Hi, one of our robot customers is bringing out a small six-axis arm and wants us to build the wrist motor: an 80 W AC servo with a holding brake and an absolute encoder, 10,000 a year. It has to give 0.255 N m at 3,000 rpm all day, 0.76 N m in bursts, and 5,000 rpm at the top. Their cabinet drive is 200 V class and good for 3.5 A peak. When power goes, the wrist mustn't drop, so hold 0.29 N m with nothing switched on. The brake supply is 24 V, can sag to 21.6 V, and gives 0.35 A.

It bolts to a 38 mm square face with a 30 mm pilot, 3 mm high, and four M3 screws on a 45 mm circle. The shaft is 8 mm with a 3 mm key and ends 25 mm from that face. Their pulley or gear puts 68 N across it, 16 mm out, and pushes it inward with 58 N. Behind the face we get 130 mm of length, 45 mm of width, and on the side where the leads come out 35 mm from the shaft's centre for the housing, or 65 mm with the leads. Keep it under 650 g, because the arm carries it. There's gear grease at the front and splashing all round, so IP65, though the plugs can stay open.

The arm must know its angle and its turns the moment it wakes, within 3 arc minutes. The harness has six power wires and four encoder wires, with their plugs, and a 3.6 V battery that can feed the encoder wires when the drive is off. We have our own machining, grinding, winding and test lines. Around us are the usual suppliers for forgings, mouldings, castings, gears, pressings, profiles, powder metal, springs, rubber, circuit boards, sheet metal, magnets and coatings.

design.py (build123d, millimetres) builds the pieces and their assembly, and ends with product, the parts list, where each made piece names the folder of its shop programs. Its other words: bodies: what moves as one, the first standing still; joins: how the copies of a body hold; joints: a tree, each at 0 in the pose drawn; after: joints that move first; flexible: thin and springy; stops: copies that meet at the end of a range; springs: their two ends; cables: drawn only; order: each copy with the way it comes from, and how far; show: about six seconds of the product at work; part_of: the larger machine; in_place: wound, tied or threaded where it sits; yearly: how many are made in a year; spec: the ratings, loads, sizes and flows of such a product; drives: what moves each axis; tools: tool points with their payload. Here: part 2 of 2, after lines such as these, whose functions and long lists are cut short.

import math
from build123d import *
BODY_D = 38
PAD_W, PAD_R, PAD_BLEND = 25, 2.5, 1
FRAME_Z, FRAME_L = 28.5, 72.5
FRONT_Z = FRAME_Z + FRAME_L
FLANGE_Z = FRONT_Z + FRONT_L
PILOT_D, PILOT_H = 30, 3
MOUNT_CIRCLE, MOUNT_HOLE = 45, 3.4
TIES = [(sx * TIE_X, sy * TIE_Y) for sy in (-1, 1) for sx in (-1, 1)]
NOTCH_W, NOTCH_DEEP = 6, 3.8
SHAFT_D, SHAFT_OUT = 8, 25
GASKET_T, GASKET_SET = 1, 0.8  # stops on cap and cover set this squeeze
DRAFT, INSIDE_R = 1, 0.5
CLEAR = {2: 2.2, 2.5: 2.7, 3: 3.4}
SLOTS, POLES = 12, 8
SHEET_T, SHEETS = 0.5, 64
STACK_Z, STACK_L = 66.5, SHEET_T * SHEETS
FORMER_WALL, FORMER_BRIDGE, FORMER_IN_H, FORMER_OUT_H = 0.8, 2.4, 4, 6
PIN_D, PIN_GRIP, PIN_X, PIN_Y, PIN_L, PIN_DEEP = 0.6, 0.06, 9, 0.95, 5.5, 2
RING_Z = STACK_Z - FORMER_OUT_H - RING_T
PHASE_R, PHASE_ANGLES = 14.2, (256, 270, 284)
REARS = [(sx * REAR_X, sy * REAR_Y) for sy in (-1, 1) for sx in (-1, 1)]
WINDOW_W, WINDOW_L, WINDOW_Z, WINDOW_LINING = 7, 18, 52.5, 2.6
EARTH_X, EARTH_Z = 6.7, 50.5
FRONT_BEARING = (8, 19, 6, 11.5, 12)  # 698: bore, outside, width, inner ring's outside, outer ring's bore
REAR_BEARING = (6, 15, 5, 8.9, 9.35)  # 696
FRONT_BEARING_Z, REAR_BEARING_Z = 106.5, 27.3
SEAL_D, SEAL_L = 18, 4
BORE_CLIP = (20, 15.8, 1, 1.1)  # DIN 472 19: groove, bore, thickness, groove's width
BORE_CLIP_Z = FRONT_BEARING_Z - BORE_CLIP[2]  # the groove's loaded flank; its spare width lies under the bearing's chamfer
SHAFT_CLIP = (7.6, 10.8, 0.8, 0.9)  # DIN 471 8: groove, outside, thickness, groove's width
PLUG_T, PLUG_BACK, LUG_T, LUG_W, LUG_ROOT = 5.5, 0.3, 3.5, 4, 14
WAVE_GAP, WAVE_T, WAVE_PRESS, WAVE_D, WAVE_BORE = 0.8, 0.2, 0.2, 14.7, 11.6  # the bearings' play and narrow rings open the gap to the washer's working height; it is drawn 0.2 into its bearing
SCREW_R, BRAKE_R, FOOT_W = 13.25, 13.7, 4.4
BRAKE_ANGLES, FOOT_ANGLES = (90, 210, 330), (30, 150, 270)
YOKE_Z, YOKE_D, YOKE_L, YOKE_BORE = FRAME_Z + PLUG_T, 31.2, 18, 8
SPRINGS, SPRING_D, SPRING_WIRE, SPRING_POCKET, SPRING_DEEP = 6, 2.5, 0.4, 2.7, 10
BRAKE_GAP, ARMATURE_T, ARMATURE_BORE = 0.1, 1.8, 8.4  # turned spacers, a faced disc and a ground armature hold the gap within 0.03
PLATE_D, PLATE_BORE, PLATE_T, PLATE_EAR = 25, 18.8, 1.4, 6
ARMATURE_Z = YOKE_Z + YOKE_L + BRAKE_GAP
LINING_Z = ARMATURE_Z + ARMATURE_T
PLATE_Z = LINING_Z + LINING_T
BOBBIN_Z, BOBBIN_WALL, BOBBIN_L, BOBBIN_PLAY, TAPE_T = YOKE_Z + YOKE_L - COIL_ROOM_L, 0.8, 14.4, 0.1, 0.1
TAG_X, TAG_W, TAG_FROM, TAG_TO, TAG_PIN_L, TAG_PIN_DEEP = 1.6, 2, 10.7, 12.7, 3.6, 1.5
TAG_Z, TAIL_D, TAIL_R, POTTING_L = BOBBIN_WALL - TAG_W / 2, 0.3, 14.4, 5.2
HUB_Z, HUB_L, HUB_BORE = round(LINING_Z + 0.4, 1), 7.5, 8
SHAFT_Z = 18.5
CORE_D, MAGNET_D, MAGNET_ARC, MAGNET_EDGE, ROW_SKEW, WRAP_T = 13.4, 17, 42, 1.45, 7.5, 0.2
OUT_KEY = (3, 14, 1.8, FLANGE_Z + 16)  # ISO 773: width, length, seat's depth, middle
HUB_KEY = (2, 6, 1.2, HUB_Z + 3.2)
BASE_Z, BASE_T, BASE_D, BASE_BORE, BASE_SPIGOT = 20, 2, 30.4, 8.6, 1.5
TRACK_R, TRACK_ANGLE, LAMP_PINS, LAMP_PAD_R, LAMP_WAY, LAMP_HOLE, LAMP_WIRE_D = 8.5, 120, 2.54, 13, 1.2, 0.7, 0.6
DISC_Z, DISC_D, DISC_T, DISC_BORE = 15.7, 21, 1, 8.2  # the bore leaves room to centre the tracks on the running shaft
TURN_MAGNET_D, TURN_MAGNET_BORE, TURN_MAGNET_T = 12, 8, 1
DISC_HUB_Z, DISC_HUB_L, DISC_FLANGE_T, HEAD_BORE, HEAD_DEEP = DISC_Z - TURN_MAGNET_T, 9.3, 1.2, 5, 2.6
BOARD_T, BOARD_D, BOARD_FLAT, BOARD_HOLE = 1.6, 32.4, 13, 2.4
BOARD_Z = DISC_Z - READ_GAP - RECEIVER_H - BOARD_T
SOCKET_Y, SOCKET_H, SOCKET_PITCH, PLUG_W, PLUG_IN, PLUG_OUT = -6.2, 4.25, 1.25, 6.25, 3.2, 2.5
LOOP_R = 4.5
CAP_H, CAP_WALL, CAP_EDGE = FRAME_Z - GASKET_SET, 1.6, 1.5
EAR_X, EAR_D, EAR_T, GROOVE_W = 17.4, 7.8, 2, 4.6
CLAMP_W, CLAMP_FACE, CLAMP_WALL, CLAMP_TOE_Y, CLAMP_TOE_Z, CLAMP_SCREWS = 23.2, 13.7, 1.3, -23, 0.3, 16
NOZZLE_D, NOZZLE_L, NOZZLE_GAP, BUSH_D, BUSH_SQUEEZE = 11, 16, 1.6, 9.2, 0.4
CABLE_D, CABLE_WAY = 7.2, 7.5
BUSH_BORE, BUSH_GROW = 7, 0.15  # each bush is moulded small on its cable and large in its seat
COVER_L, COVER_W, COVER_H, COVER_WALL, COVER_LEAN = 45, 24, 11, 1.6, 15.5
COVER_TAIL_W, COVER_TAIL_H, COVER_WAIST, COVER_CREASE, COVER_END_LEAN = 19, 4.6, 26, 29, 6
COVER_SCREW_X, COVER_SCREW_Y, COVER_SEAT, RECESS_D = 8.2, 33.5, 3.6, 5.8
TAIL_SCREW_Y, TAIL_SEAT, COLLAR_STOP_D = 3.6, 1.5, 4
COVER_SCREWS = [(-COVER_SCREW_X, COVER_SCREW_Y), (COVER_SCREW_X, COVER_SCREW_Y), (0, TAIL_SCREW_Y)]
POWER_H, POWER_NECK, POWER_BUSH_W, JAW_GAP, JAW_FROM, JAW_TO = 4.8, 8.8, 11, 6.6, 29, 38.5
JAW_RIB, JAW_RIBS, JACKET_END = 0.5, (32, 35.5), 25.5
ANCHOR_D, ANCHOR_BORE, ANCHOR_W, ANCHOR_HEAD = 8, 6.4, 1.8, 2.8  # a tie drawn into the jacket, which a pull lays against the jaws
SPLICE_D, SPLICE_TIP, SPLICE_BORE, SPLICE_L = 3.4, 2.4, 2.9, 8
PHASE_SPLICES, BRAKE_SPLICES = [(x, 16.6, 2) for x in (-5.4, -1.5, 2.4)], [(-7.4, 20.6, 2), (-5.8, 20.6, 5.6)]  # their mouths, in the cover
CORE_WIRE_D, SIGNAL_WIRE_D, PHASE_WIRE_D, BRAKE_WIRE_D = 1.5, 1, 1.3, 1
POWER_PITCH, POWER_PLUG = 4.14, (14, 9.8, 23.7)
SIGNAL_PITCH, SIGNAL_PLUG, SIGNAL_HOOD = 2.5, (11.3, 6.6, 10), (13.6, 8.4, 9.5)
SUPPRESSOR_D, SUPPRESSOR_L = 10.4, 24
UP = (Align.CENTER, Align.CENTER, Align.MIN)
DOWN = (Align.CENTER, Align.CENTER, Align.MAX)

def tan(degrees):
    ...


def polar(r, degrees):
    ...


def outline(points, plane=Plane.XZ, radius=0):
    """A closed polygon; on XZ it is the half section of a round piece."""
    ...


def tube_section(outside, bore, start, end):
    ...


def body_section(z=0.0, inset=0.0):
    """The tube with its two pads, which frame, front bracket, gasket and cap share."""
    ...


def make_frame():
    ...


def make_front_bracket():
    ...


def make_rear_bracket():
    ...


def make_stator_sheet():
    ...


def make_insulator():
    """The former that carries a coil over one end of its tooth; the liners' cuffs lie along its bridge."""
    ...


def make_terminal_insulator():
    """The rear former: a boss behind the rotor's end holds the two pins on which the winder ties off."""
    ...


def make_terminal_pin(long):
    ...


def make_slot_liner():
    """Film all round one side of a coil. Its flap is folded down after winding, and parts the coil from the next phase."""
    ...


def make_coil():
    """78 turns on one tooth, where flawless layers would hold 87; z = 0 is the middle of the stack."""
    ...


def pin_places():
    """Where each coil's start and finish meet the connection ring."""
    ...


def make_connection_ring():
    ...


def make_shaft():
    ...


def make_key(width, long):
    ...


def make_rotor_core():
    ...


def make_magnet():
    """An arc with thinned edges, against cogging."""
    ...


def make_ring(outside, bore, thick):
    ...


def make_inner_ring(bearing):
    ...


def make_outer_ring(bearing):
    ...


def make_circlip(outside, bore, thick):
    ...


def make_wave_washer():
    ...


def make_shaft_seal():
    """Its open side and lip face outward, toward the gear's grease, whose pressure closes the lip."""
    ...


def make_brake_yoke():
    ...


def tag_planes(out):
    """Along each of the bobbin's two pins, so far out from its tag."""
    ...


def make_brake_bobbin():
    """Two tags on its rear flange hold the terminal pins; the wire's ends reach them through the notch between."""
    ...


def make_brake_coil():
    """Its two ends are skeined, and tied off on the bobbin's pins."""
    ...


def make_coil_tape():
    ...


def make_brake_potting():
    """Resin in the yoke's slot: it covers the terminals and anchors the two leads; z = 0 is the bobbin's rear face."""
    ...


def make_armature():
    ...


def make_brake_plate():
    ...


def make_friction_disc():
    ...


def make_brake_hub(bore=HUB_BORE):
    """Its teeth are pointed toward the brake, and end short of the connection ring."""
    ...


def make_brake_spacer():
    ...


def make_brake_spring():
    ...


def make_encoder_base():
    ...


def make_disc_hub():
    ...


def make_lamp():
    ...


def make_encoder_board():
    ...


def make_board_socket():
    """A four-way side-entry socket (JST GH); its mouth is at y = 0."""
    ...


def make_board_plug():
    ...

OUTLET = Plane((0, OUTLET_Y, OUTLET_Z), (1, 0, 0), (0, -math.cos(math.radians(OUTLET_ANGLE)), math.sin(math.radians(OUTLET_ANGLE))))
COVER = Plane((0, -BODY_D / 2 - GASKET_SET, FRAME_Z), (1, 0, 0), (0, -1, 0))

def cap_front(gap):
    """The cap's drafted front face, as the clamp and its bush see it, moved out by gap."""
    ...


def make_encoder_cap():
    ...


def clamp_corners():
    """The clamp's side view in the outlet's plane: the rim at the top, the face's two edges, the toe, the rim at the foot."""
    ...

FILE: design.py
def clamp_body(wall=0.0):
    """The clamp's outside, or with a wall the room in it, which is open toward the cap."""
    rim, upper, lower, toe, foot = (Vector(p) for p in clamp_corners())
    far = [upper + (rim - upper) * 4, upper, lower, lower + (toe - lower) * 2]
    with BuildPart() as body:
        with BuildSketch(Plane.YZ):
            Polygon(*([tuple(p)[:2] for p in far][::-1] if wall else clamp_corners()[::-1]), align=None)
            if wall:
                offset(amount=-wall, kind=Kind.INTERSECTION)
        extrude(amount=CLAMP_W, both=True)
        with BuildSketch():
            Rectangle(CLAMP_W - 2 * wall + 0.2 * bool(wall), 3 * BODY_D)
        extrude(amount=-BODY_D, taper=-0.6, mode=Mode.INTERSECT)
        fillet([e for e in body.edges() if e.center().Z > -wall - 0.01 or abs(e.center().X) > 1 and e.bounding_box().max.Z > -wall - 0.01], INSIDE_R if wall else 0.6)
    return body.part


def clamp_nozzle():
    """The tube that holds the bush, tied to the clamp's lower wall by a web."""
    with BuildPart() as nozzle:
        with Locations((0, 0, -CLAMP_WALL / 2)):
            Cone(NOZZLE_D / 2, NOZZLE_D / 2 + 0.15, NOZZLE_L, align=DOWN)
        with BuildSketch(Plane.XY.offset(-CLAMP_WALL / 2)):
            Rectangle(5, CLAMP_FACE - 0.6)
        extrude(amount=-3, taper=DRAFT)
        split(bisect_by=cap_front(NOZZLE_GAP), keep=Keep.TOP)
    return nozzle.part


def make_cable_clamp():
    with BuildPart() as clamp:
        add(clamp_body())
        add(clamp_body(CLAMP_WALL), mode=Mode.SUBTRACT)
        add(clamp_nozzle())
        with Locations((0, 0, -CLAMP_WALL)):
            Cone(BUSH_D / 2 + 0.15, BUSH_D / 2, NOZZLE_L, align=DOWN, mode=Mode.SUBTRACT)
        Cylinder(CABLE_WAY / 2, CLAMP_WALL, align=DOWN, mode=Mode.SUBTRACT)
        with GridLocations(CLAMP_SCREWS, 0, 2, 1):
            Cylinder(BOARD_HOLE / 2, CLAMP_WALL, align=DOWN, mode=Mode.SUBTRACT)
    return clamp.part


def make_encoder_bush():
    """It grips the cable, and its slanted end seals on the cap round the wires' way."""
    with BuildPart() as bush:
        revolve(tube_section(BUSH_D + 2 * BUSH_GROW, BUSH_BORE, -CLAMP_WALL - NOZZLE_L, -CLAMP_WALL), Axis.Z)
        split(bisect_by=cap_front(-BUSH_SQUEEZE), keep=Keep.TOP)
    return bush.part


def make_cap_gasket():
    """Its holes are tight on the two screws, so that no water follows them in."""
    with BuildPart() as gasket:
        extrude(body_section(inset=0.1), GASKET_T)
        with BuildSketch():
            Circle(BODY_D / 2 - CAP_WALL)
            RectangleRounded(PAD_W - 2 * CAP_WALL, BODY_D - 2 * CAP_WALL + 0.1, CAP_WALL)
        extrude(amount=GASKET_T, mode=Mode.SUBTRACT)
        with Locations((EAR_X, 0), (-EAR_X, 0)):
            Cylinder(GROOVE_W / 2, GASKET_T, align=UP)
            Hole(0.9)
    return gasket.part


def cover_plan(wall=0.0, past=0.0):
    """The cover's foot print; past draws it on beyond both ends."""
    flare = (COVER_W - COVER_TAIL_W) / 2 / COVER_WAIST
    side = [(COVER_TAIL_W / 2 - wall + flare * (wall - past), wall - past), (COVER_W / 2 - wall, COVER_WAIST), (COVER_W / 2 - wall, COVER_L - wall + past)]
    return side + [(-x, y) for x, y in side[::-1]]


def cover_body(wall=0.0):
    """The cover's outside, or with a wall the room in it."""
    roof, tail = COVER_H - wall, COVER_TAIL_H - wall
    with BuildPart() as body:
        extrude(outline(cover_plan(wall, 8), Plane.XY), COVER_H, taper=COVER_LEAN)
        side = [(wall, 0), (COVER_L - wall, 0), (COVER_L - wall - roof * tan(COVER_END_LEAN), roof), (COVER_CREASE, roof), (wall + tail * tan(2), tail + wall * 0.2)]
        extrude(outline(side, Plane.YZ), COVER_W, both=True, mode=Mode.INTERSECT)
    return body.part


def cover_room():
    """The hollow of the cover, less the screws' bosses; the two large ones are jaws, whose ribs bite the cable's jacket, and stop the bush."""
    with BuildPart() as room:
        add(cover_body(COVER_WALL))
        fillet([e for e in room.edges() if e.center().Z > 0.01], INSIDE_R)
        with BuildSketch():
            with Locations(*[(s * (JAW_GAP / 2 + 6), (JAW_FROM + JAW_TO) / 2) for s in (-1, 1)]):
                RectangleRounded(12, JAW_TO - JAW_FROM, 1.5)
            with Locations(*[(s * JAW_GAP / 2, y) for s in (-1, 1) for y in JAW_RIBS]):
                Circle(JAW_RIB)
            with Locations((0, TAIL_SCREW_Y - 3)):
                SlotCenterToCenter(6, RECESS_D + 2 * COVER_WALL, rotation=90)
        extrude(amount=COVER_H, taper=-DRAFT, mode=Mode.SUBTRACT)
    return room.part


def neck_section(plane, grow=0.0):
    """The cable's way through the cover's front wall: round above, open to the frame below."""
    r = POWER_NECK / 2 + grow
    with BuildSketch(plane) as sketch:
        with BuildLine():
            Polyline((-r, POWER_H), (-r - 0.15, 0), (r + 0.15, 0), (r, POWER_H))
            ThreePointArc((r, POWER_H), (0, POWER_H + r), (-r, POWER_H))
        make_face()
    return sketch.sketch


def make_power_cover():
    with BuildPart() as cover:
        add(cover_body())
        fillet([e for e in cover.edges() if e.center().Z > 0.01], 0.6)
        add(cover_room(), mode=Mode.SUBTRACT)
        extrude(neck_section(Plane.XZ.offset(-COVER_L - 1)), COVER_L + 1 - JAW_TO - 1, dir=(0, -1, 0), mode=Mode.SUBTRACT)
        with Locations(*[(x, y, COVER_SEAT) for x, y in COVER_SCREWS[:2]]):
            Cone(RECESS_D / 2, RECESS_D / 2 + 0.15, COVER_H - COVER_SEAT + 0.5, align=UP, mode=Mode.SUBTRACT)
        with BuildSketch(Plane.XY.offset(TAIL_SEAT)):
            with Locations((0, TAIL_SCREW_Y - 3)):
                SlotCenterToCenter(6, RECESS_D, rotation=90)
        extrude(amount=COVER_H, taper=-DRAFT, mode=Mode.SUBTRACT)
        with Locations(*COVER_SCREWS):
            Cylinder(COLLAR_STOP_D / 2, GASKET_SET, align=DOWN)  # the screws draw these collars onto the frame
            Cylinder(CLEAR[2.5] / 2, 2 * COVER_H, mode=Mode.SUBTRACT)
    return cover.part


def make_cover_gasket():
    """A sheet under the cover that follows the pad's round edges, with a grommet in the frame's window and an opening for the earth lug."""
    window, earth = (0, WINDOW_Z - FRAME_Z), EARTH_Z - FRAME_Z
    with BuildPart() as gasket:
        with BuildSketch():
            add(outline(cover_plan(0.2), Plane.XY, 0.8))
            with Locations(*COVER_SCREWS):
                Circle(COLLAR_STOP_D / 2 + 0.05, mode=Mode.SUBTRACT)
            with Locations((EARTH_X, earth)):
                Circle(3.1, mode=Mode.SUBTRACT)
                RectangleRounded(3.2, 10, 1, align=(Align.CENTER, Align.MAX), mode=Mode.SUBTRACT)
        extrude(amount=GASKET_T, both=True)
        with BuildSketch(Plane.XZ):
            RectangleRounded(PAD_W, BODY_D, PAD_R, align=(Align.CENTER, Align.MAX))
        extrude(amount=-COVER_L, mode=Mode.SUBTRACT)
        with BuildSketch():
            with Locations(window):
                SlotOverall(WINDOW_L, WINDOW_W, rotation=90)
        extrude(amount=-WINDOW_LINING)
        with BuildSketch():
            with Locations(window):
                SlotOverall(WINDOW_L - 2 * GASKET_T, WINDOW_W - 2 * GASKET_T, rotation=90)
        extrude(amount=WINDOW_LINING, both=True, mode=Mode.SUBTRACT)
    return gasket.part


def make_power_bush():
    """Its z runs along the cable, from the face that the bosses stop."""
    inner, roof = COVER_L - COVER_WALL - JAW_TO - 1.2, COVER_H - COVER_WALL + BUSH_GROW + 0.1
    with BuildPart() as bush:
        with BuildSketch():
            RectangleRounded(POWER_BUSH_W, roof, 1, align=(Align.CENTER, Align.MIN))
        extrude(amount=inner)
        extrude(neck_section(Plane.XY, BUSH_GROW), COVER_L - JAW_TO - 0.8, dir=(0, 0, 1))
        with Locations((0, POWER_H)):
            Hole(BUSH_BORE / 2)
    return bush.part


# ================================================================ bought pieces of the leads
def make_earth_lug():
    with BuildPart() as lug:
        with BuildSketch():
            Circle(2.6)
            Rectangle(2.6, 5, align=(Align.CENTER, Align.MIN))
            Circle(CLEAR[2.5] / 2, mode=Mode.SUBTRACT)
        extrude(amount=0.6)
        with BuildSketch(Plane.XZ.offset(-4)):
            with Locations((0, 1.4)):
                Circle(1.35)
                Circle(CORE_WIRE_D / 2, mode=Mode.SUBTRACT)
        extrude(amount=-4)
    return lug.part


def make_splice():
    """An insulated closed-end crimp; z runs from its mouth to its tip."""
    skirt, r, tip = SPLICE_L / 2, SPLICE_D / 2, SPLICE_TIP / 2
    with BuildPart() as splice:
        revolve(outline([(SPLICE_BORE / 2, 0), (r, 0), (r, skirt), (tip, skirt + 1), (tip, SPLICE_L - 0.5), (tip - 0.5, SPLICE_L), (0, SPLICE_L), (0, skirt - 0.5), (SPLICE_BORE / 2, skirt - 0.5)]), Axis.Z)
    return splice.part


def make_anchor_tie():
    """Its z runs along the cable, up to the face that bears on the jaws."""
    with BuildPart() as tie:
        Cylinder(ANCHOR_D / 2, ANCHOR_W, align=DOWN)
        with Locations((ANCHOR_BORE / 2, 0)):
            Box(ANCHOR_HEAD + 0.4, ANCHOR_HEAD, ANCHOR_HEAD, align=(Align.MIN, Align.CENTER, Align.MAX))
        Hole(ANCHOR_BORE / 2)
    return tie.part


POWER_WAYS = [(x * POWER_PITCH, y * POWER_PITCH / 2) for y in (-1, 1) for x in (-1, 0, 1)]
SIGNAL_WAYS = [((x - 1.5) * SIGNAL_PITCH, -1.4) for x in range(4)]
CONTACT_AT, CONTACT_LEDGE = 1.5, 6


def make_power_plug():
    """A six-way cap housing; z runs from the wires' side to the mouth, and -y is its top."""
    w, h, long = POWER_PLUG
    with BuildPart() as plug:
        Box(w, h, long, align=UP)
        with Locations((0, 0, 10)):
            Box(w + 0.6, h + 0.6, long - 10, align=UP)
        fillet(plug.edges().filter_by(Axis.Z), 0.5)
        for s in (-1, 1):  # the stepped ears that hold it in a panel
            ear = [(-0.5, 0.5), (1.9, 0.5), (2.5, 5.5), (3.7, 5.5), (3.7, 7.5), (3, 7.5), (3, 9.5), (1.9, 9.5), (1, 2.5), (-0.5, 2.5)]
            extrude(outline([(s * (w / 2 + x), z) for x, z in ear]), 2.6, both=True)
        extrude(outline([(-h / 2, long - 4), (-h / 2 - 1.7, long - 4), (-h / 2 - 1.7, long - 2.5), (-h / 2, long)], Plane.YZ), 1.5, both=True)
        with Locations(*POWER_WAYS):
            Box(3.3, 3.3, CONTACT_LEDGE - 1, align=UP, mode=Mode.SUBTRACT)
            Cylinder(1, long, align=UP, mode=Mode.SUBTRACT)
        with Locations(*[(x, y, CONTACT_LEDGE) for x, y in POWER_WAYS]):
            Box(3.5, 3.5, long, align=UP, mode=Mode.SUBTRACT)
    return plug.part


def make_signal_plug():
    """An eight-way latching housing, of which one row is used; -y is the latch's side."""
    (w, h, long), (hood_w, hood_h, hood_l) = SIGNAL_PLUG, SIGNAL_HOOD
    ways = SIGNAL_WAYS + [(x, -y) for x, y in SIGNAL_WAYS]
    with BuildPart() as plug:
        Box(w, h, long, align=UP)
        with Locations((0, 0, long)):
            Box(hood_w, hood_h, hood_l, align=UP)
        fillet(plug.edges().filter_by(Axis.Z), 0.5)
        with Locations((0, 0, long + 2)):
            Box(hood_w - 2, hood_h - 2, hood_l, align=UP, mode=Mode.SUBTRACT)
        with Locations((0, -hood_h / 2, long + hood_l)):
            Box(4.6, 3, 3, align=DOWN, mode=Mode.SUBTRACT)
        latch = [(-hood_h / 2 + 0.5, long + 1), (-hood_h / 2 - 0.6, long + 1), (-hood_h / 2 - 0.6, long - 4), (-hood_h / 2 - 2, long - 4), (-hood_h / 2 - 1.6, long + hood_l - 3), (-hood_h / 2 + 0.5, long + hood_l - 3)]
        extrude(outline(latch, Plane.YZ), 2.1, both=True)
        with Locations((hood_w / 2, hood_h / 4, long)):  # the rib that keys it
            Box(1.6, 1.6, hood_l - 2, align=UP)
        with Locations(*ways):
            Box(1.9, 2.1, CONTACT_LEDGE - 1, align=UP, mode=Mode.SUBTRACT)
            Cylinder(0.55, long, align=UP, mode=Mode.SUBTRACT)
        with Locations(*[(x, y, CONTACT_LEDGE) for x, y in ways]):
            Box(1.9, 2.1, long, align=UP, mode=Mode.SUBTRACT)
    return plug.part


def make_contact(wire, shank, long):
    """A crimp pin: barrel, shank, the lance that locks behind the housing's ledge, and the pin."""
    r, barrel, ledge = shank / 2, shank / 2 + 0.3, CONTACT_LEDGE - CONTACT_AT
    with BuildPart() as contact:
        revolve(outline([(wire / 2, 0), (barrel, 0), (barrel, ledge - 1), (r, ledge - 1), (r, ledge), (barrel, ledge), (0.7 * r, ledge + 2), (0.7 * r, long - 0.5), (0.3 * r, long), (0, long), (0, 2), (wire / 2, 2)]), Axis.Z)
    return contact.part


def make_sleeve(steps):
    """Shrunk tube: (outside, height) from its start, with a wall of 0.5."""
    with BuildPart() as sleeve:
        revolve(outline([(d / 2, z) for d, z in steps] + [(d / 2 - 0.5, z) for d, z in steps[::-1]]), Axis.Z)
    return sleeve.part


def make_suppressor():
    """A varistor and capacitor in a shrunk case that is flattened at its free end; the leads leave at z = 0."""
    mouth = (1.45, 0.65)
    with BuildPart() as case:
        for z, wide, thick in ((0, 1, 0.7), (3, 1.08, 0.8), (SUPPRESSOR_L - 7, 1.35, 0.8), (SUPPRESSOR_L, *mouth)):
            with BuildSketch(Plane.XY.offset(z)):
                Ellipse(wide * SUPPRESSOR_D / 2, thick * SUPPRESSOR_D / 2)
        loft()
        with BuildSketch(Plane.XY.offset(SUPPRESSOR_L)):
            Ellipse(*(share * SUPPRESSOR_D / 2 - 0.7 for share in mouth))
        extrude(amount=-3, mode=Mode.SUBTRACT)
        with GridLocations(0, CORE_WIRE_D + 0.3, 1, 2):
            Cylinder(CORE_WIRE_D / 2, 3, align=UP, mode=Mode.SUBTRACT)
    return case.part


def make_cable_tie():
    with BuildPart() as head:
        Box(4.2, 4.4, 3.8)
        fillet(head.edges(), 0.4)
        with Locations((0, -2.2)):
            Box(1.2, 3, 2.6, mode=Mode.SUBTRACT)
    with BuildPart() as tie:
        Cylinder(3.6, 2.4)
        with Locations((-5, 0)):
            add(head.part, rotation=(0, -25, 0))
        Hole(2.8)
    return tie.part


def make_cap_screw(d, length):
    head, key = {2: (3.8, 1.5), 2.5: (4.5, 2), 3: (5.5, 2.5)}[d]
    with BuildPart() as screw:
        revolve(outline([(0, -length), (0.38 * d, -length), (d / 2, 0.12 * d - length), (d / 2, 0), (head / 2, 0), (head / 2, 0.9 * d), (head / 2 - 0.08 * d, d), (0, d)]), Axis.Z)
        with BuildSketch(Plane.XY.offset(d)):
            RegularPolygon(key / 2, 6, major_radius=False)
        extrude(amount=-0.55 * d, mode=Mode.SUBTRACT)
    return screw.part


def make_pan_screw(d, length):
    head, high, tip, point = {2: (4, 1.6, 1.5, 0.24), 2.2: (4.2, 1.83, 0.4, 1.76), 2.5: (5, 2.1, 1.9, 0.3)}[d]
    with BuildPart() as screw:
        with BuildSketch(Plane.XZ):
            with BuildLine():
                Polyline((0.29 * head, high), (0, high), (0, -length), (tip / 2, -length), (d / 2, point - length), (d / 2, 0), (head / 2, 0), (head / 2, 0.45 * high))
                RadiusArc((head / 2, 0.45 * high), (0.29 * head, high), -0.8 * high)
            make_face()
        revolve(axis=Axis.Z)
        with BuildSketch(Plane.XY.offset(high)):
            Rectangle(0.5 * head, 0.12 * head)
            Rectangle(0.12 * head, 0.5 * head)
        extrude(amount=-0.6 * high, mode=Mode.SUBTRACT)
    return screw.part


# ================================================================ places
def at(z, turn=0.0, r=0.0, flip=False):
    """On the axis, or r from it in the direction turn; flipped, a screw's head is below."""
    return Rot(0, 0, turn) * Pos(r, 0, z) * Rot(180 * flip, 0, 0)


def aimed(origin, way, across=(1, 0, 0)):
    way = Vector(way).normalized()
    return Plane(origin, Vector(across) - way * way.dot(Vector(across)), way)


POWER_SLEEVE = aimed((9.9, -29, 137), (0.3, 0.22, 0.93))
SIGNAL_SLEEVE = aimed((3, -49.6, 84.5), (-0.08, -0.08, 1))
POWER_PLUG_AT = aimed((13, 3, 166), (-0.06, 0.97, 0.2), (1, 0, 0.18))
SIGNAL_PLUG_AT = aimed((-12.2, -47.5, 141), (-0.2, 0.42, 0.88), (1, 0, 0.3))
TIE_AT = aimed((17.8, -18, 163.5), (0, 0.75, 0.66))
SUPPRESSOR_AT = aimed((7.4, -8.5, 149.5), (-0.33, -0.46, -0.82), (0.8, 0.5, -0.65))
TEETH = [k * 360 / SLOTS for k in range(SLOTS)]
STACK_MID = STACK_Z + STACK_L / 2
LUG_AT = Plane((EARTH_X, -BODY_D / 2, EARTH_Z), (-1, 0, 0), (0, -1, 0))
SPLICES_AT = [aimed(COVER.from_local_coords(mouth), (0, 0, way)) for mouths, way in ((PHASE_SPLICES, -1), (BRAKE_SPLICES, 1)) for mouth in mouths]

if __name__ == "__main__":
    sheet, insulator, liner, coil, magnet = make_stator_sheet(), make_insulator(), make_slot_liner(), make_coil(), make_magnet()
    terminal_insulator, pin, brake_pin = make_terminal_insulator(), make_terminal_pin(PIN_L), make_terminal_pin(TAG_PIN_L)
    spring, spacer, splice = make_brake_spring(), make_brake_spacer(), make_splice()
    tie_screw, rear_screw, yoke_screw, plate_screw = make_cap_screw(3, 16), make_cap_screw(2, 8), make_cap_screw(2, 10), make_pan_screw(2, 10)
    base_screw, cap_screw, cover_screw, tapping_screw = make_pan_screw(2, 10), make_pan_screw(2, 6), make_pan_screw(2.5, 8), make_pan_screw(2.2, 6.5)
    power_contact, signal_contact = make_contact(CORE_WIRE_D, 2, 16), make_contact(SIGNAL_WIRE_D, 1.1, 15)
    assembly = Compound(children=[
        at(FRAME_Z) * make_frame(),  # Frame-1
        at(FRONT_Z) * make_front_bracket(),  # Front bracket-1
        at(FRAME_Z) * make_rear_bracket(),  # Rear bracket-1
        *[Pos(x, y, FLANGE_Z - NOTCH_DEEP) * tie_screw for x, y in TIES],  # Front screw
        *[Pos(x, y) * at(FRAME_Z - LUG_T, flip=True) * rear_screw for x, y in REARS],  # Rear screw
        *[at(STACK_Z + k * SHEET_T, a) * sheet for a in TEETH for k in range(SHEETS)],  # Stator sheet
        *[at(STACK_Z + STACK_L, a) * insulator for a in TEETH],  # Insulator
        *[at(STACK_Z, a, flip=True) * terminal_insulator for a in TEETH],  # Terminal insulator
        *[Pos(x, y) * at(STACK_Z - FORMER_IN_H + PIN_DEEP, flip=True) * pin for pair in pin_places() for x, y in pair],  # Terminal pin
        *[at(STACK_MID, a, flip=flip) * liner for a in TEETH for flip in (False, True)],  # Slot liner
        *[at(STACK_MID, a) * coil for a in TEETH],  # Coil
        at(RING_Z) * make_connection_ring(),  # Connection ring-1
        at(SHAFT_Z) * make_shaft(),  # Shaft-1
        at(OUT_KEY[3], r=SHAFT_D / 2 - OUT_KEY[2]) * make_key(*OUT_KEY[:2]),  # Output key-1
        at(HUB_KEY[3], r=SHAFT_D / 2 - HUB_KEY[2]) * make_key(*HUB_KEY[:2]),  # Hub key-1
        at(STACK_Z) * make_rotor_core(),  # Rotor core-1
        *[at(STACK_Z + row * STACK_L / 2, k * 360 / POLES + row * ROW_SKEW) * magnet for row in (0, 1) for k in range(POLES)],  # Magnet
        at(STACK_Z) * make_ring(MAGNET_D + 2 * WRAP_T, MAGNET_D, STACK_L),  # Magnet wrap-1
        at(FRONT_BEARING_Z) * make_inner_ring(FRONT_BEARING),  # Front bearing inner-1
        at(FRONT_BEARING_Z) * make_outer_ring(FRONT_BEARING),  # Front bearing outer-1
        at(BORE_CLIP_Z) * make_circlip(*BORE_CLIP[:3]),  # Bore circlip-1
        at(FRONT_BEARING_Z + FRONT_BEARING[2]) * make_circlip(SHAFT_CLIP[1], SHAFT_CLIP[0], SHAFT_CLIP[2]),  # Shaft circlip-1
        at(FLANGE_Z + PILOT_H - SEAL_L) * make_shaft_seal(),  # Shaft seal-1
        at(REAR_BEARING_Z) * make_inner_ring(REAR_BEARING),  # Rear bearing inner-1
        at(REAR_BEARING_Z) * make_outer_ring(REAR_BEARING),  # Rear bearing outer-1
        at(REAR_BEARING_Z - WAVE_GAP) * make_wave_washer(),  # Wave washer-1
        at(YOKE_Z) * make_brake_yoke(),  # Brake yoke-1
        at(BOBBIN_Z) * make_brake_bobbin(),  # Brake bobbin-1
        *[at(BOBBIN_Z) * tag.location * brake_pin for tag in tag_planes(-TAG_PIN_DEEP)],  # Brake terminal
        at(BOBBIN_Z) * make_brake_coil(),  # Brake coil-1
        at(BOBBIN_Z + BOBBIN_WALL + 0.05) * make_coil_tape(),  # Coil tape-1
        at(BOBBIN_Z) * make_brake_potting(),  # Brake potting-1
        *[at(YOKE_Z + YOKE_L - SPRING_DEEP, k * 360 / SPRINGS, BRAKE_R) * spring for k in range(SPRINGS)],  # Brake spring

        at(ARMATURE_Z) * make_armature(),  # Armature-1
        at(LINING_Z) * make_friction_disc(),  # Friction disc-1
        at(HUB_Z) * make_brake_hub(),  # Brake hub-1
        at(PLATE_Z) * make_brake_plate(),  # Brake plate-1
        *[at(YOKE_Z + YOKE_L, a, BRAKE_R) * spacer for a in BRAKE_ANGLES],  # Brake spacer
        *[at(PLATE_Z + PLATE_T, a, BRAKE_R) * plate_screw for a in BRAKE_ANGLES],  # Plate screw
        *[at(FRAME_Z + PLUG_BACK, a, BRAKE_R, True) * yoke_screw for a in BRAKE_ANGLES],  # Yoke screw
        at(BASE_Z) * make_encoder_base(),  # Encoder base-1
        *[at(BASE_Z, a, SCREW_R, True) * base_screw for a in FOOT_ANGLES],  # Base screw
        at(BASE_Z + BASE_T, TRACK_ANGLE, TRACK_R) * make_lamp(),  # Encoder lamp-1
        at(DISC_HUB_Z) * make_disc_hub(),  # Disc hub-1
        at(DISC_Z) * make_ring(DISC_D, DISC_BORE, DISC_T),  # Code disc-1
        at(DISC_HUB_Z) * make_ring(TURN_MAGNET_D, TURN_MAGNET_BORE, TURN_MAGNET_T),  # Turn magnet-1
        at(DISC_HUB_Z + HEAD_DEEP, flip=True) * make_cap_screw(2.5, 6),  # Hub screw-1
        at(BOARD_Z) * make_encoder_board(),  # Encoder board-1
        *[at(BOARD_Z, a, SCREW_R, True) * tapping_screw for a in BRAKE_ANGLES],  # Board screw
        Pos(0, SOCKET_Y, BOARD_Z) * make_board_socket(),  # Board socket-1
        Pos(0, SOCKET_Y, BOARD_Z) * make_board_plug(),  # Board plug-1
        at(FRAME_Z - GASKET_T) * make_cap_gasket(),  # Cap gasket-1
        at(0) * make_encoder_cap(),  # Encoder cap-1
        *[at(CAP_H - EAR_T, a, EAR_X, True) * cap_screw for a in (0, 180)],  # Cap screw
        OUTLET.location * make_encoder_bush(),  # Encoder bush-1
        OUTLET.location * make_cable_clamp(),  # Cable clamp-1
        *[OUTLET.location * Pos(s * CLAMP_SCREWS / 2, 0) * tapping_screw for s in (-1, 1)],  # Clamp screw
        LUG_AT.location * make_earth_lug(),  # Earth lug-1
        LUG_AT.location * Pos(0, 0, 0.6) * make_ring(6, CLEAR[2.5], 0.5),  # Earth washer-1
        LUG_AT.location * Pos(0, 0, 1.1) * make_pan_screw(2.5, 5),  # Earth screw-1
        COVER.location * Pos(0, 0, -GASKET_SET) * make_cover_gasket(),  # Cover gasket-1
        COVER.location * Pos(0, JAW_TO) * Rot(90, 0, 0) * Rot(0, 180, 0) * make_power_bush(),  # Power bush-1
        *[place.location * splice for place in SPLICES_AT],  # Splice
        Pos(COVER.from_local_coords((0, JAW_FROM - 0.15, POWER_H))) * make_anchor_tie(),  # Anchor tie-1
        COVER.location * make_power_cover(),  # Power cover-1
        *[COVER.location * Pos(x, y, COVER_SEAT) * cover_screw for x, y in COVER_SCREWS[:2]],  # Cover screw
        COVER.location * Pos(0, TAIL_SCREW_Y, TAIL_SEAT) * make_pan_screw(2.5, 5),  # Tail screw-1
        POWER_SLEEVE.location * make_sleeve([(8.6, 0), (8.6, 11), (6.2, 14.5), (6.2, 24)]),  # Power sleeve-1
        SIGNAL_SLEEVE.location * make_sleeve([(8.2, 0), (8.2, 13), (6.4, 17), (6.4, 24.5)]),  # Signal sleeve-1
        TIE_AT.location * make_cable_tie(),  # Cable tie-1
        SUPPRESSOR_AT.location * make_suppressor(),  # Suppressor-1
        POWER_PLUG_AT.location * make_power_plug(),  # Power plug-1
        *[POWER_PLUG_AT.location * Pos(x, y, CONTACT_AT) * power_contact for x, y in POWER_WAYS],  # Power contact
        SIGNAL_PLUG_AT.location * make_signal_plug(),  # Signal plug-1
        *[SIGNAL_PLUG_AT.location * Pos(x, y, CONTACT_AT) * signal_contact for x, y in SIGNAL_WAYS],  # Signal contact
    ])


def copies(name, count, first=1):
    return [f"{name}-{k}" for k in range(first, first + count)]


def on(plane, x, y, z, way=(0, 0, 1)):
    """A cable's point and direction, given in a piece's own frame."""
    point = plane.from_local_coords((x, y, z))
    return point, plane.from_local_coords(Vector(x, y, z) + Vector(way)) - point


def lead(d, finish, *points):
    return {"d": d, "finish": finish, "through": [["housing", [round(v, 2) for v in Vector(p)], [round(v, 3) for v in Vector(w).normalized()]] for p, w in points]}


def put(names, way, travel):
    return {"put": [names] if isinstance(names, str) else names, "from": list(way), "travel": travel}


ABOVE, BELOW, AHEAD, INWARD = (0, 0, 1), (0, 0, -1), (0, -1, 0), (0, 1, 0)
POWER_Y, JACKET_Z, JACKET_IN = -BODY_D / 2 - GASKET_SET - POWER_H, FRAME_Z + JACKET_END, -7
POWER_COLOURS = ["#d8324a plastic", "white plastic", "black plastic", "#1fa34a plastic", "#e0d060 plastic", "#e0d060 plastic"]
SIGNAL_COLOURS = ["white plastic", "black plastic", "#4aa3e0 plastic", "#5a3496 plastic"]
SLEEVE_PLACES = [polar(1.6, a) for a in (270, 330, 30, 210, 150, 90)]
SIGNAL_BOWS = [((-11.5, -50, 126.5), (-0.5, 0, 0.86)), ((-8.8, -50, 127), (-0.42, 0.03, 0.9)), ((-2.6, -50, 126), (-0.15, 0, 1)), ((-1, -50.5, 127.5), (-0.25, 0, 1))]


CORE_PLACES = [(-1.6, 3.9), (0, 3), (1.6, 3.9), (-1.6, 5.7), (0, 6.6)]
CORE_WAYS = [[], [], [], [(-0.7, 20.4, 6.1), (-2.5, 17.5, 5), (-5.6, 17.7, 3.3)], [(1.6, 17.2, 5.9), (-1.2, 13.6, 5), (-5, 15.1, 4.6)]]
EARTH_WAY = [(1, 17, 4), (0.3, 10, 4), (5.4, 8.5, 3)]
PHASE_WAYS = [[(-0.2, 25, -0.3), (-1, 22.6, 1.5), (-5, 19.6, 1.3)], [(0.1, 28.5, -4.9)], [(0.6, 24.1, -1.1)]]
BRAKE_WAYS = [[(1.5, 19.7, -0.7), (-6.2, 17.1, 1)], [(0.7, 17.9, -1.2), (-0.4, 16.7, 4), (-5.2, 15.8, 5.9)]]


def laid(start, way, end):
    """A wire's run under the power cover, from its start through the places of `way` to the points of `end`."""
    points = [Vector(start[0]), *(COVER.from_local_coords(p) for p in way), Vector(end[0][0])]
    return [start, *((p, after - before) for before, p, after in zip(points, points[1:], points[2:])), *end]


def spliced(splice, x):
    return [on(splice, x, 0, 0), on(splice, x, 0, SPLICE_L / 2 - 0.5)]


def power_lead():
    """Each live core is crimped to a flying lead of stator or brake above the window, and laid under the cover; the earth core has the most slack."""
    jacket = lead(CABLE_D, "black rubber", ((0, POWER_Y, JACKET_Z), ABOVE), ((0, POWER_Y, FRAME_Z + COVER_L + 1), ABOVE), ((3.6, -26.5, 105.5), (0.15, -0.14, 1)), ((6.6, -29.3, 123.5), (0.19, -0.1, 1)),
                  on(POWER_SLEEVE, 0, 0, 0), on(POWER_SLEEVE, 0, 0, 11))
    outside = [lead(CORE_WIRE_D, colour, on(POWER_SLEEVE, u, v, 11), on(POWER_SLEEVE, u, v, 23.5), on(TIE_AT, u, v, 0), on(POWER_PLUG_AT, x, y, -1), on(POWER_PLUG_AT, x, y, CONTACT_AT + 1))
               for colour, (u, v), (x, y) in zip(POWER_COLOURS, SLEEVE_PLACES, POWER_WAYS)]
    inside = [lead(CORE_WIRE_D, colour, *laid(on(COVER, x, JACKET_END, h, (0, -1, 0)), way, spliced(splice, 0.65))) for colour, (x, h), way, splice in zip(POWER_COLOURS[:3] + POWER_COLOURS[4:], CORE_PLACES, CORE_WAYS, SPLICES_AT)]
    earth = lead(CORE_WIRE_D, POWER_COLOURS[3], *laid(on(COVER, 1.6, JACKET_END, 5.7, (0, -1, 0)), EARTH_WAY, [on(LUG_AT, 0, y, 1.4, (0, -1, 0)) for y in (8, 5)]))
    phases = [lead(PHASE_WIRE_D, colour, *laid(((*polar(PHASE_R, angle), RING_Z), BELOW), way, spliced(splice, -0.75)))
              for colour, way, angle, splice in zip(POWER_COLOURS, PHASE_WAYS, PHASE_ANGLES, SPLICES_AT)]
    brake = [lead(BRAKE_WIRE_D, POWER_COLOURS[4], ((x, -TAIL_R, BOBBIN_Z + TAG_Z), ABOVE), *laid(((x, -TAIL_R, BOBBIN_Z + POTTING_L), ABOVE), way, spliced(splice, -0.85)))
             for x, way, splice in zip((-TAG_X, TAG_X), BRAKE_WAYS, SPLICES_AT[3:])]
    suppressor = [lead(CORE_WIRE_D, "black plastic", on(SUPPRESSOR_AT, 0, 0.9 * s, 2.5, BELOW), on(SUPPRESSOR_AT, 0, 0.9 * s, 0, BELOW), ((13.4 + 0.5 * s, -5 + s, 159.5), (0.6, 0.4, 0.7)), on(POWER_PLUG_AT, x, y, CONTACT_AT))
                  for s, (x, y) in zip((1, -1), POWER_WAYS[4:])]
    return [jacket, *outside, *inside, earth, *phases, *brake, *suppressor]


def service_loop(x):
    """One core from the jacket down to the cap's floor and once round to the plug: the cap draws off far enough to unplug it."""
    back, floor, plug = SOCKET_Y - PLUG_OUT, CAP_WALL + 1.2, BOARD_Z - SOCKET_H / 2
    turn = [((Vector(LOOP_R, back, floor + (plug - floor) * k / 4) + Vector(polar(LOOP_R - x, 180 - 90 * k))), (*polar(1, 90 - 90 * k), 0.3 * (0 < k < 4))) for k in range(5)]
    return [on(OUTLET, x, 0, JACKET_IN, BELOW), on(OUTLET, x, 0, JACKET_IN - 5, BELOW), ((x, 2.9 - BODY_D / 2, 8), BELOW), *turn]


def encoder_lead():
    jacket = lead(CABLE_D, "black rubber", on(OUTLET, 0, 0, JACKET_IN), on(OUTLET, 0, 0, 0), ((1, -39, 39.7), (0.08, -0.3, 1)), ((2.6, -47.3, 70.8), (0.03, -0.22, 1)), on(SIGNAL_SLEEVE, 0, 0, 0), on(SIGNAL_SLEEVE, 0, 0, 13))
    outside = [lead(SIGNAL_WIRE_D, colour, on(SIGNAL_SLEEVE, 1.05 * (k - 1.5), 0, 13), on(SIGNAL_SLEEVE, 1.05 * (k - 1.5), 0, 24), bow, on(SIGNAL_PLUG_AT, x, y, -0.5), on(SIGNAL_PLUG_AT, x, y, CONTACT_AT + 1))
               for k, (colour, bow, (x, y)) in enumerate(zip(SIGNAL_COLOURS, SIGNAL_BOWS, SIGNAL_WAYS))]
    inside = [lead(SIGNAL_WIRE_D, colour, *service_loop(SOCKET_PITCH * (k - 1.5))) for k, colour in enumerate(SIGNAL_COLOURS)]
    lamp = Plane((0, 0, BASE_Z + BASE_T), polar(1, TRACK_ANGLE), ABOVE)
    lamp_wires = [lead(LAMP_WIRE_D, colour, on(lamp, TRACK_R, y, 1.5, (1, 0, 0)), on(lamp, LAMP_PAD_R - 2.4, y, 1.9, (1, 0, 0)), on(lamp, LAMP_PAD_R, y, -0.5, BELOW),
                       on(lamp, LAMP_PAD_R, y, BOARD_Z + BOARD_T - BASE_Z - BASE_T, BELOW)) for colour, y in (("black plastic", -LAMP_PINS / 2), ("#d8324a plastic", LAMP_PINS / 2))]
    return [jacket, *outside, *inside, *lamp_wires]


def tooth_joins(k):
    """The sheets are bonded; four pulsed laser spots in the groove of the outer seam tie each wound segment to the next."""
    sheets, coil = copies("Stator sheet", SHEETS, k * SHEETS + 1), f"Coil-{k + 1}"
    beside = copies("Stator sheet", SHEETS, (k + 1) % SLOTS * SHEETS + 1)
    rear, pins = f"Terminal insulator-{k + 1}", copies("Terminal pin", 2, 2 * k + 1)
    return [*[[a, b, "glue"] for a, b in zip(sheets, sheets[1:])], *[[sheets[n], beside[n], "weld"] for n in range(SHEETS // 5, SHEETS - SHEETS // 8, SHEETS // 5 + 1)],
            *[[coil, part, "glue"] for part in (f"Insulator-{k + 1}", rear, *copies("Slot liner", 2, 2 * k + 1))], [rear, sheets[0], "glue"],
            *[[pin, part, how] for pin in pins for part, how in ((rear, "press"), (coil, "solder"), ("Connection ring-1", "solder"))]]


def tooth_steps(k):
    sheets = copies("Stator sheet", SHEETS, k * SHEETS + 1)
    return {"group": f"tooth {k + 1}", "steps": [
        {"put": sheets[:1]}, *[put(name, ABOVE, 2) for name in sheets[1:]], put(f"Slot liner-{2 * k + 1}", ABOVE, 45), put(f"Slot liner-{2 * k + 2}", ABOVE, 45),
        put(f"Terminal insulator-{k + 1}", BELOW, 8), put(f"Insulator-{k + 1}", ABOVE, 8), put(copies("Terminal pin", 2, 2 * k + 1), BELOW, 5), {"put": [f"Coil-{k + 1}"], "in_place": "wound"}]}


WHITE, STEEL = "#f1efea", "blackened steel"
ROTOR = ["Shaft-1", "Output key-1", "Hub key-1", "Rotor core-1", *copies("Magnet", 2 * POLES), "Magnet wrap-1", "Front bearing inner-1", "Shaft circlip-1", "Rear bearing inner-1", "Brake hub-1",
         "Disc hub-1", "Code disc-1", "Turn magnet-1", "Hub screw-1"]
OUT = tuple(OUTLET.z_dir)

product = {
    "name": "80 W AC servo motor with brake and absolute encoder",
    "yearly": 10000,
    "part_of": "robot arm",
    "pieces": {
        "Frame": {"folder": "frame", "material": "aluminium 6063-T6", "finish": f"{WHITE} paint"},
        "Front bracket": {"folder": "front_bracket", "material": "aluminium A380", "finish": f"{WHITE} paint"},
        "Rear bracket": {"folder": "rear_bracket", "material": "aluminium A380", "finish": "aluminium"},
        "Stator sheet": {"folder": "stator_sheet", "material": "electrical steel M400-50A", "finish": "steel"},
        "Insulator": {"folder": "insulator", "material": "PBT-GF30 V0", "finish": "#e6dfc8 plastic"},
        "Terminal insulator": {"folder": "terminal_insulator", "material": "PBT-GF30 V0", "finish": "#e6dfc8 plastic"},
        "Slot liner": {"folder": "slot_liner", "material": "PET", "finish": "#f0e6c0 plastic", "flexible": True},  # class F film
        "Connection ring": {"folder": "connection_ring", "material": "FR4", "finish": "green plastic"},
        "Shaft": {"folder": "shaft", "material": "steel C45", "finish": "steel"},
        "Rotor core": {"folder": "rotor_core", "material": "free-cutting steel 11SMnPb30", "finish": "steel"},
        "Brake yoke": {"folder": "brake_yoke", "material": "sintered steel", "finish": "steel"},  # soft magnetic iron powder
        "Brake bobbin": {"folder": "brake_bobbin", "material": "PBT-GF30 V0", "finish": "#2a48b0 plastic"},
        "Brake spring": {"folder": "brake_spring", "material": "spring steel", "finish": "steel"},
        "Armature": {"folder": "armature", "material": "steel DC01", "finish": "steel"},
        "Friction disc": {"folder": "friction_disc", "material": "bakelite", "finish": "#7a4630 plastic"},
        "Brake hub": {"folder": "brake_hub", "material": "sintered steel", "finish": "steel"},
        "Brake plate": {"folder": "brake_plate", "material": "steel DC01", "finish": "steel"},
        "Brake spacer": {"folder": "brake_spacer", "material": "stainless steel 303", "finish": "stainless steel"},
        "Encoder base": {"folder": "encoder_base", "material": "PPS-GF40", "finish": "black plastic"},
        "Disc hub": {"folder": "disc_hub", "material": "aluminium 6061-T6", "finish": "aluminium"},
        "Encoder board": {"folder": "encoder_board", "material": "FR4", "finish": "green plastic"},
        "Encoder cap": {"folder": "encoder_cap", "material": "PBT-GF30", "finish": f"{WHITE} plastic"},
        "Cable clamp": {"folder": "cable_clamp", "material": "PBT-GF30", "finish": f"{WHITE} plastic"},
        "Power cover": {"folder": "power_cover", "material": "PBT-GF30 V0", "finish": f"{WHITE} plastic"},
        "Cap gasket": {"folder": "cap_gasket", "material": "rubber NBR", "finish": "black rubber"},
        "Cover gasket": {"folder": "cover_gasket", "material": "rubber NBR", "finish": "black rubber"},
        "Encoder bush": {"folder": "encoder_bush", "material": "rubber NBR", "finish": "black rubber"},
        "Power bush": {"folder": "power_bush", "material": "rubber NBR", "finish": "black rubber"},
        "Coil": {"bought": "enamelled copper wire 0.265 mm grade 2 class F, 78 turns wound on the tooth and varnished, 2.05 ohm", "material": "copper", "finish": "copper", "grams": 3.2},
        "Brake coil": {"bought": "enamelled copper wire 0.15 mm grade 1 class F, 1350 turns wound in layers on the bobbin, 83 ohm, brake coil 24 V 6.9 W", "material": "copper", "finish": "copper", "grams": 13.5},  # only the wire of the coils is bought
        "Terminal pin": {"bought": "knurled terminal pin 0.6 x 5.5, tinned, 5 A", "material": "brass C260", "finish": "tin", "grams": 0.015},
        "Brake terminal": {"bought": "knurled terminal pin 0.6 x 3.6, tinned, 5 A", "material": "brass C260", "finish": "tin", "grams": 0.01},
        "Coil tape": {"bought": "polyester insulating tape 12.7 x 0.05, class F, two laps", "material": "PET", "finish": "#e0c840 plastic", "grams": 0.1},
        "Brake potting": {"bought": "epoxy potting resin, class F", "material": "epoxy resin", "finish": "black plastic", "grams": 0.2},
        "Magnet": {"bought": "NdFeB arc magnet N45SH, 17 x 13.4 x 16, 42 deg, nickel plated", "material": "steel", "finish": "nickel", "grams": 1.1},
        "Magnet wrap": {"bought": "glass fibre banding tape 0.2 mm with epoxy", "material": "glass fibre", "finish": "#d9cf9a plastic", "grams": 0.6},
        "Front bearing inner": {"bought": "BEARING 698"},
        "Front bearing outer": {"bought": "BEARING 698"},
        "Rear bearing inner": {"bought": "BEARING 696"},
        "Rear bearing outer": {"bought": "BEARING 696"},
        "Bore circlip": {"bought": "retaining ring DIN 472 19 x 1", "material": "spring steel", "finish": STEEL, "grams": 0.7, "flexible": True},
        "Shaft circlip": {"bought": "retaining ring DIN 471 8 x 0.8", "material": "spring steel", "finish": STEEL, "grams": 0.2, "flexible": True},
        "Wave washer": {"bought": "bearing preload wave washer 11.6 x 14.7 x 0.2, free height 1.5, 20 N at 1.0", "material": "spring steel", "finish": STEEL, "grams": 0.1, "flexible": True},
        "Shaft seal": {"bought": "radial lip seal 8 x 18 x 4 NBR", "material": "rubber NBR", "finish": "black rubber", "grams": 1.2},
        "Output key": {"bought": "parallel key DIN 6885 A 3 x 3 x 14", "material": "steel C45", "finish": "steel", "grams": 0.9},
        "Hub key": {"bought": "parallel key DIN 6885 A 2 x 2 x 6", "material": "steel C45", "finish": "steel", "grams": 0.2},
        "Code disc": {"bought": "glass code disc 21 x 8.2 x 1, three nonius tracks and a centring circle in chrome", "material": "glass", "finish": "clear", "grams": 0.8},
        "Turn magnet": {"bought": "ring magnet 12 x 8 x 1, two poles", "material": "steel", "finish": "nickel", "grams": 0.5},
        "Encoder lamp": {"bought": "point-source infrared LED for encoders, TO-46 with collimating lens, 850 nm 1.5 V 20 mA 0.03 W, 125 C", "material": "steel", "finish": "nickel", "grams": 0.3},
        "Board socket": {"bought": "JST GH socket SM04B-GHS-TB, 4 ways, 1 A", "material": "PA6", "finish": "#e6dfc8 plastic", "grams": 0.2},
        "Board plug": {"bought": "JST GH plug GHR-04V-S with contacts, keyed, 1 A", "material": "PA6", "finish": "white plastic", "grams": 0.1},
        "Earth lug": {"bought": "ring terminal M2.5 for 0.5 mm2, tinned", "material": "copper", "finish": "tin", "grams": 0.3},
        "Splice": {"bought": "insulated closed-end crimp splice for 0.3 to 1 mm2, 300 V 7 A, 125 C", "material": "copper", "finish": "#efe9e2 plastic", "grams": 0.15},
        "Anchor tie": {"bought": "cable tie 1.8 mm, heat-stabilised, 80 N", "material": "PA6", "finish": "black plastic", "grams": 0.1, "flexible": True},
        "Power plug": {"bought": "Mini-Universal Mate-N-Lok cap housing, 6 ways, keyed plug 600 V", "material": "PA6", "finish": "#efe9e2 plastic", "grams": 2.1},
        "Power contact": {"bought": "Mini-Universal Mate-N-Lok crimp pin contact 7 A", "material": "brass C260", "finish": "brass", "grams": 0.2},
        "Signal plug": {"bought": "latching wire-to-wire housing 2.5 mm, 8 ways, keyed plug", "material": "PA6", "finish": "white plastic", "grams": 1.2},
        "Signal contact": {"bought": "crimp pin contact for 2.5 mm housing, 3 A", "material": "brass C260", "finish": "tin", "grams": 0.1},
        "Power sleeve": {"bought": "heat-shrink cable sleeve 12/6", "material": "rubber", "finish": "#26272b rubber", "grams": 0.4},
        "Signal sleeve": {"bought": "heat-shrink cable sleeve 12/6, thin", "material": "rubber", "finish": "#26272b rubber", "grams": 0.4},
        "Cable tie": {"bought": "cable tie 2.5 mm", "material": "PA6", "finish": "black plastic", "grams": 0.1, "flexible": True},
        "Suppressor": {"bought": "surge suppressor for a 24 V brake coil, varistor 82 V with leads", "material": "PVC", "finish": "#0b3c58 plastic", "inside": "black plastic", "grams": 3},
        "Front screw": {"bought": "ISO4762 M3x16", "finish": STEEL},
        "Rear screw": {"bought": "ISO4762 M2x8", "finish": STEEL},
        "Yoke screw": {"bought": "ISO4762 M2x10", "finish": STEEL},
        "Plate screw": {"bought": "ISO7045 M2x10"},
        "Hub screw": {"bought": "ISO4762 M2.5x6", "finish": STEEL},
        "Base screw": {"bought": "ISO7045 M2x10"},
        "Cap screw": {"bought": "ISO7045 M2x6", "finish": STEEL},
        "Board screw": {"bought": "TAPPING 2.2x6.5"},
        "Clamp screw": {"bought": "TAPPING 2.2x6.5", "finish": STEEL},
        "Cover screw": {"bought": "ISO7045 M2.5x8", "finish": STEEL},
        "Tail screw": {"bought": "ISO7045 M2.5x5", "finish": STEEL},
        "Earth screw": {"bought": "ISO7045 M2.5x5"},
        "Earth washer": {"bought": "DIN137 M2.5"},
    },
    "bodies": {"housing": ["Frame-1"], "rotor": ROTOR, "armature": ["Armature-1"], "friction disc": ["Friction disc-1"]},
    # Machine screws are set with medium thread locker, which also seals the cover's through holes; the front bracket's joint face has flange sealant
    "joins": [
        *[join for k in range(SLOTS) for join in tooth_joins(k)],
        [f"Stator sheet-{SHEETS // 2}", "Frame-1", "press"],  # the heated frame is shrunk over the whole welded ring
        ["Rotor core-1", "Shaft-1", "press"], ["Output key-1", "Shaft-1", "press"],
        ["Brake hub-1", "Shaft-1", "glue"],  # retaining compound holds it on its shoulder, and the key carries the torque
        *[[name, "Rotor core-1", "glue"] for name in copies("Magnet", 2 * POLES)], ["Magnet wrap-1", "Magnet-1", "glue"],
        ["Front bearing inner-1", "Shaft-1", "press"], ["Rear bearing inner-1", "Shaft-1", "press"],  # k5, drawn at the nominal size
        ["Front bearing outer-1", "Front bracket-1", "glue"],  # retaining compound for 175 C, cured with the ring on its shoulder, keeps it from shifting in the warm bracket; the circlip backs it
        ["Shaft circlip-1", "Shaft-1", "snap"], ["Bore circlip-1", "Front bracket-1", "snap"], ["Shaft seal-1", "Front bracket-1", "press"],
        ["Brake bobbin-1", "Brake yoke-1", "glue"], ["Brake coil-1", "Brake bobbin-1", "linked"], ["Coil tape-1", "Brake coil-1", "glue"], ["Brake potting-1", "Brake yoke-1", "glue"],
        *[[pin, part, how] for pin in copies("Brake terminal", 2) for part, how in (("Brake bobbin-1", "press"), ("Brake coil-1", "solder"))],
        ["Disc hub-1", "Shaft-1", "glue"],  # retaining compound keeps the encoder's zero; the screw draws the hub onto the shaft's end
        ["Code disc-1", "Disc hub-1", "glue"], ["Turn magnet-1", "Disc hub-1", "glue"], ["Encoder lamp-1", "Encoder base-1", "glue"],
        ["Board socket-1", "Encoder board-1", "solder"], ["Board plug-1", "Board socket-1", "press"],  # the plug latches
        *[[name, "Power plug-1", "snap"] for name in copies("Power contact", 6)], *[[name, "Signal plug-1", "snap"] for name in copies("Signal contact", 4)],
    ],
    "joints": [
        {"name": "shaft", "type": "hinge", "on": "housing", "moves": "rotor", "at": [0, 0, FLANGE_Z], "axis": [0, 0, 1], "after": {"brake": -BRAKE_GAP}},
        {"name": "brake", "type": "slide", "on": "housing", "moves": "armature", "at": [0, 0, ARMATURE_Z], "axis": [0, 0, 1], "range": [-BRAKE_GAP, 0]},
        {"name": "disc float", "type": "slide", "on": "rotor", "moves": "friction disc", "at": [0, 0, LINING_Z], "axis": [0, 0, 1], "range": [-BRAKE_GAP, 0], "after": {"brake": -BRAKE_GAP}},
    ],
    "stops": [
        {"joint": "brake", "at": -BRAKE_GAP, "between": ["Armature-1", "Brake yoke-1"]}, {"joint": "brake", "at": 0, "between": ["Armature-1", "Friction disc-1"]},
        {"joint": "disc float", "at": -BRAKE_GAP, "between": ["Friction disc-1", "Armature-1"]}, {"joint": "disc float", "at": 0, "between": ["Friction disc-1", "Brake plate-1"]},
    ],
    "springs": [{"copy": f"Brake spring-{k + 1}", "from": ["housing", [*polar(BRAKE_R, k * 360 / SPRINGS), YOKE_Z + YOKE_L - SPRING_DEEP]], "to": ["armature", [*polar(BRAKE_R, k * 360 / SPRINGS), ARMATURE_Z]]}
                for k in range(SPRINGS)],
    # The brake holds 0.43 N m on 51 N of springs, and its rating of 0.29 down to a friction of 0.27. At 120 C and 21.6 V it still frees when its gap has worn to 0.22.
    "drives": [
        {"joint": "shaft", "by": ["Coil-1", "Magnet-1"], "rated": 0.255, "peak": 0.76, "speed": 30000, "brake": True},
    ],
    "tools": [{"on": "Shaft-1", "at": [0, 0, FLANGE_Z + SHAFT_OUT], "payload_kg": 5.9}],
    # Rails, all from the drive in the robot's cabinet, which fuses them, guards against overload, and in a stop cuts the phases and the brake:
    #   U, V, W   200 V class, 0.98 A rated and 3 A peak: red, white and black cores of 0.5 mm2, power contacts 1 to 3, by splices 1 to 3 to the connection ring and the coils in star
    #   earth     green core, power contact 4, to the lug on the frame, whose seat is kept free of paint
    #   brake     24 V DC, 0.3 A: two yellow cores, power contacts 5 and 6, by splices 4 and 5 to the brake coil; the suppressor lies across them
    #   encoder   5 V, 0.1 A: white and black cores to J1 of the encoder board, which feeds the lamp; light blue and violet are its RS-485 pair
    #   backup    3.6 V, 10 uA: with the drive off, the arm's battery feeds the same two cores through a diode, and the board goes on counting turns
    "cables": [*power_lead(), *encoder_lead()],
    "order": [
        {"put": ["Frame-1"]},
        {"group": "stator", "steps": [tooth_steps(0), {"put": ["@tooth 1"]}, *[step for k in range(1, SLOTS) for step in (tooth_steps(k), put(f"@tooth {k + 1}", ABOVE, 50))], put("Connection ring-1", BELOW, 5)]},
        put("@stator", ABOVE, 45),  # its three leads are soldered to the ring on the bench, and drawn out through the window now
        {"group": "rotor", "steps": [
            {"put": ["Shaft-1"]}, put("Rotor core-1", BELOW, 85), put(copies("Magnet", POLES, POLES + 1), BELOW, 85), put(copies("Magnet", POLES), BELOW, 70), {"put": ["Magnet wrap-1"], "in_place": "wound"},
            put("Hub key-1", (1, 0, 0), 5), put("Brake hub-1", BELOW, 45)]},
        {"group": "front end", "steps": [
            {"put": ["Front bracket-1"]}, put(["Front bearing inner-1", "Front bearing outer-1"], BELOW, 16), put("Bore circlip-1", BELOW, 10), put("@rotor", BELOW, 45), put("Shaft circlip-1", ABOVE, 30),
            put("Shaft seal-1", ABOVE, 30)]},
        put("@front end", ABOVE, 85), put(copies("Front screw", 4), ABOVE, 22),
        {"group": "brake coil", "steps": [
            {"put": ["Brake bobbin-1"]}, put(copies("Brake terminal", 2), AHEAD, 4), {"put": ["Brake coil-1"], "in_place": "wound"}, {"put": ["Coil tape-1"], "in_place": "wound"}]},
        {"group": "brake", "steps": [
            {"put": ["Brake yoke-1"]}, put("@brake coil", ABOVE, 20), {"put": ["Brake potting-1"], "in_place": "poured"}, put(copies("Brake spring", SPRINGS), ABOVE, 12), put(copies("Brake spacer", 3), ABOVE, 5),
            put("Armature-1", ABOVE, 8), put("Friction disc-1", ABOVE, 6), put("Brake plate-1", ABOVE, 5), put(copies("Plate screw", 3), ABOVE, 14)]},
        # The brake's leads go ahead through the armature's notch and the window, and are fed with 24 V, so the disc floats and finds the hub's teeth as the shaft is turned.
        put("@brake", BELOW, 45),
        # The bearing is pressed to its shoulder by its inner ring, against the shaft's far end; the bracket then slides over its outer ring.
        put(["Rear bearing inner-1", "Rear bearing outer-1"], BELOW, 16),
        {"group": "rear end", "steps": [{"put": ["Rear bracket-1"]}, put("Wave washer-1", ABOVE, 10)]},
        put("@rear end", BELOW, 18), put(copies("Rear screw", 4), BELOW, 12), put(copies("Yoke screw", 3), BELOW, 15),
        {"group": "lamp base", "steps": [{"put": ["Encoder base-1"]}, put("Encoder lamp-1", ABOVE, 10)]},
        put("@lamp base", BELOW, 12), put(copies("Base screw", 3), BELOW, 18),
        put("Disc hub-1", BELOW, 14), put("Hub screw-1", BELOW, 12),
        # The shaft turns in its own bearings while a camera centres the disc's circle within 0.003 mm, which is 1.2 arc minutes; then its glue is cured by ultraviolet light.
        put("Code disc-1", BELOW, 5), put("Turn magnet-1", BELOW, 5),
        {"group": "board", "steps": [{"put": ["Encoder board-1"]}, put("Board socket-1", BELOW, 5)]},
        put("@board", BELOW, 8), put(copies("Board screw", 3), BELOW, 12),
        put("Board plug-1", AHEAD, 14),  # it has been passed through clamp, bush, cap and gasket, which wait on the lead
        put("Cap gasket-1", BELOW, 25), put("Encoder cap-1", BELOW, 25), put(copies("Cap screw", 2), BELOW, 35),
        put("Encoder bush-1", OUT, 8), put("Cable clamp-1", OUT, 22), put(copies("Clamp screw", 2), OUT, 10),
        put("Earth lug-1", AHEAD, 5), put("Earth washer-1", AHEAD, 5), put("Earth screw-1", AHEAD, 8), put("Cover gasket-1", AHEAD, 6), put("Power bush-1", AHEAD, 6),
        {"put": ["Anchor tie-1"], "in_place": "tied"}, *[put(name, AHEAD, 8) for name in copies("Splice", 5)], put("Power cover-1", AHEAD, 14),
        put([*copies("Cover screw", 2), "Tail screw-1"], AHEAD, 16), put("Output key-1", (1, 0, 0), 5),
        # the sleeves are shrunk on, and the contacts crimped, before the plugs take them
        put("Power sleeve-1", POWER_SLEEVE.z_dir, 10), put("Signal sleeve-1", SIGNAL_SLEEVE.z_dir, 10), put("Suppressor-1", (-1, 0, 0), 10),
        put("Power plug-1", POWER_PLUG_AT.z_dir, 10), put(copies("Power contact", 6), -POWER_PLUG_AT.z_dir, 18),
        put("Signal plug-1", SIGNAL_PLUG_AT.z_dir, 10), put(copies("Signal contact", 4), -SIGNAL_PLUG_AT.z_dir, 17), {"put": ["Cable tie-1"], "in_place": "tied"},
    ],
    "show": [
        {"move": {"brake": -BRAKE_GAP}, "seconds": 0.5}, {"move": {"shaft": 720}, "seconds": 2}, {"move": {"shaft": -360}, "seconds": 2}, {"move": {"shaft": 0}, "seconds": 1}, {"move": {"brake": 0}, "seconds": 0.5},
    ],
    "spec": {
        "grams": 550,
        "volts": 200, "watts": 80, "ip": 65,  # the plugs are open
        "mates": [["Front bracket-1", f"PCD {MOUNT_CIRCLE}"]],
        "loads": [{"on": "Shaft-1", "newtons": 68, "way": [1, 0, 0], "at": [0, 0, OUT_KEY[3]]}, {"on": "Shaft-1", "newtons": 58, "way": [0, 0, -1], "at": [0, 0, FLANGE_Z + SHAFT_OUT]},
                  {"joint": "shaft", "newton_metres": 0.76}],
    },
}
